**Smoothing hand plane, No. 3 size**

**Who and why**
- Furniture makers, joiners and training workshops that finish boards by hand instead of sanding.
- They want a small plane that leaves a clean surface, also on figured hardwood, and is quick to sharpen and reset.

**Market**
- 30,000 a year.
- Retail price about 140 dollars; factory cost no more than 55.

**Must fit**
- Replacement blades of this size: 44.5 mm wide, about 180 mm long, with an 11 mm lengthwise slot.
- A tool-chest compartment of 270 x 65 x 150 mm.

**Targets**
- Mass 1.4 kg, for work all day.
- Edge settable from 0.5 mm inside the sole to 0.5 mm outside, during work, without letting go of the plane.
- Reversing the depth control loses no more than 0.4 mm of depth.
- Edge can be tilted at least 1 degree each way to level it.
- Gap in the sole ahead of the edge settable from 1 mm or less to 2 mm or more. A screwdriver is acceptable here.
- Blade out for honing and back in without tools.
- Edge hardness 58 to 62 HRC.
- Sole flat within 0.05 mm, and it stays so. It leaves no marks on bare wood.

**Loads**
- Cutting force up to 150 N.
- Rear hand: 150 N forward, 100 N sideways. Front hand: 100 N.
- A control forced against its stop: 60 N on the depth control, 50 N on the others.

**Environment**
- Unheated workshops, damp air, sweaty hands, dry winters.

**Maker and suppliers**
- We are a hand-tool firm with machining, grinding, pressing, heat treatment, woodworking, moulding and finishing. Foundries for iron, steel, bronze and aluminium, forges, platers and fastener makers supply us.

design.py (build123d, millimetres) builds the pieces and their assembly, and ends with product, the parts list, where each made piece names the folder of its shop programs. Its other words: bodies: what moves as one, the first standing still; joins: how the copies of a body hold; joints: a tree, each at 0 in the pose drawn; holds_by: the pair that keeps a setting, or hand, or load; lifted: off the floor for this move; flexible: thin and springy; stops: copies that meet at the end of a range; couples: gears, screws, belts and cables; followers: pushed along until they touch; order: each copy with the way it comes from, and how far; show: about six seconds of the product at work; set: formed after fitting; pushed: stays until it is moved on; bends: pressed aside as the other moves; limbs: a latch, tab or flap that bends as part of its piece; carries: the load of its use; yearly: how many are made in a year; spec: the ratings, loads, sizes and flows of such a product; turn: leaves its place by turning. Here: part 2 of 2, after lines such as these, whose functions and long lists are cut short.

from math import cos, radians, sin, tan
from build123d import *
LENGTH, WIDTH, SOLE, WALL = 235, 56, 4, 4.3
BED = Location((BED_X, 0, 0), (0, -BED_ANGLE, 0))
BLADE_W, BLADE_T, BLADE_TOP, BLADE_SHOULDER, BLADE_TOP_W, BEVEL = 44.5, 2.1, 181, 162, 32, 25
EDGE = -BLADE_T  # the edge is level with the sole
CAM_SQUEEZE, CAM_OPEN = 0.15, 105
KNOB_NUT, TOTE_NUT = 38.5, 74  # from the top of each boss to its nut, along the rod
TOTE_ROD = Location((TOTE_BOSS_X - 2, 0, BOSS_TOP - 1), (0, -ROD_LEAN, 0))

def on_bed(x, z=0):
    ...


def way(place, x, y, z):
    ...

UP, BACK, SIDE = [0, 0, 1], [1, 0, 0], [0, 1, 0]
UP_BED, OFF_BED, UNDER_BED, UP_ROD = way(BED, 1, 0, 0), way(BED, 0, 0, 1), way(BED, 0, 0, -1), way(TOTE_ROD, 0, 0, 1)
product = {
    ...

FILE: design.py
    "order": [
        {"put": ["Body-1"]},
        {"put": ["Knob rod-1"], "from": UP, "travel": 30},
        {"put": ["Knob-1"], "from": UP, "travel": 70},
        {"put": ["Barrel nut-1"], "from": UP, "travel": 30},
        {"put": ["Tote-1"], "from": UP, "travel": 40},
        {"put": ["Tote rod-1"], "from": UP_ROD, "travel": 110},
        {"put": ["Barrel nut-2"], "from": UP_ROD, "travel": 30},
        {"group": "frog", "steps": [
            {"put": ["Frog-1"]},
            {"group": "lever", "steps": [{"put": ["Lateral lever-1"]}, {"put": ["Lateral disc-1"], "from": OFF_BED, "travel": 10}]},
            {"put": ["@lever"], "from": OFF_BED, "travel": 20},
            {"put": ["Lateral rivet-1"], "from": OFF_BED, "travel": 15},
            {"put": ["Depth stud-1"], "from": BACK, "travel": 40},
            # The wheel is screwed on while the yoke rides in its groove; the pin goes in plain end first
            {"group": "adjuster", "steps": [{"put": ["Depth wheel-1"]}, {"put": ["Yoke-1"], "from": UP, "travel": 20}]},
            {"put": ["@adjuster"], "from": BACK, "travel": 45},
            {"put": ["Yoke pin-1"], "from": SIDE, "travel": 40}]},
        {"put": ["@frog"], "from": UP, "travel": 60},
        {"put": ["Frog washer-1", "Frog washer-2"], "from": UP, "travel": 40},
        {"put": ["Frog screw-1", "Frog screw-2"], "from": UP, "travel": 50},
        {"group": "iron", "steps": [{"put": ["Chipbreaker-1"]}, {"put": ["Blade-1"], "from": UNDER_BED, "travel": 20},
                                    {"put": ["Chipbreaker screw-1"], "from": UNDER_BED, "travel": 20}]},
        {"put": ["@iron"], "path": [way(BED, 0, 0, 2), [0, 0, 60]]},
        {"group": "cap", "steps": [{"put": ["Lever cap-1"]}, {"put": ["Cam lever-1"], "from": OFF_BED, "travel": 30},
                                   {"put": ["Cam pin-1"], "from": SIDE, "travel": 40}, {"put": ["Leaf spring-1"], "from": UNDER_BED, "travel": 20},
                                   {"put": ["Spring rivet-1"], "from": UNDER_BED, "travel": 20}]},
        # The cap is laid on with its cam shut, and its screw is run down into the countersink to set the squeeze
        {"put": ["@cap"], "path": [way(BED, 0, 0, 12), [0, 0, 50]]},
        {"put": ["Cap screw-1"], "from": OFF_BED, "travel": 30},
    ],
    "carries": [{"on": ["Tote-1"], "newtons": 100}, {"on": ["Knob-1"], "newtons": 100}],
    "spec": {"size": [LENGTH, WIDTH, None], "grams": 1400,
             "loads": [{"joint": "wheel", "newton_metres": 0.95}, {"joint": "lateral", "newtons": 50}, {"joint": "cam", "newtons": 50},
                       {"on": "Tote-1", "newtons": 150, "way": [-1, 0, 0], "at": list((TOTE_ROD * Pos(0, 0, TOTE_NUT / 1.5)).position)},
                       {"on": "Blade-1", "newtons": 150, "way": BACK, "at": on_bed(EDGE, BLADE_T)}],
             "work": [{"drive": "wheel", "by": "finger", "out": "blade.slide", "travel": 4.5, "newtons": 220}]},
    "show": [{"move": {"cam": -CAM_OPEN}, "seconds": 1}, {"move": {"cam": 0}, "seconds": 1}, {"move": {"wheel": 1080}, "seconds": 1.5},
             {"move": {"wheel": -360}, "seconds": 1.5}, {"move": {"lateral": 12}, "seconds": 0.6}, {"move": {"lateral": -12}, "seconds": 0.8}],
}
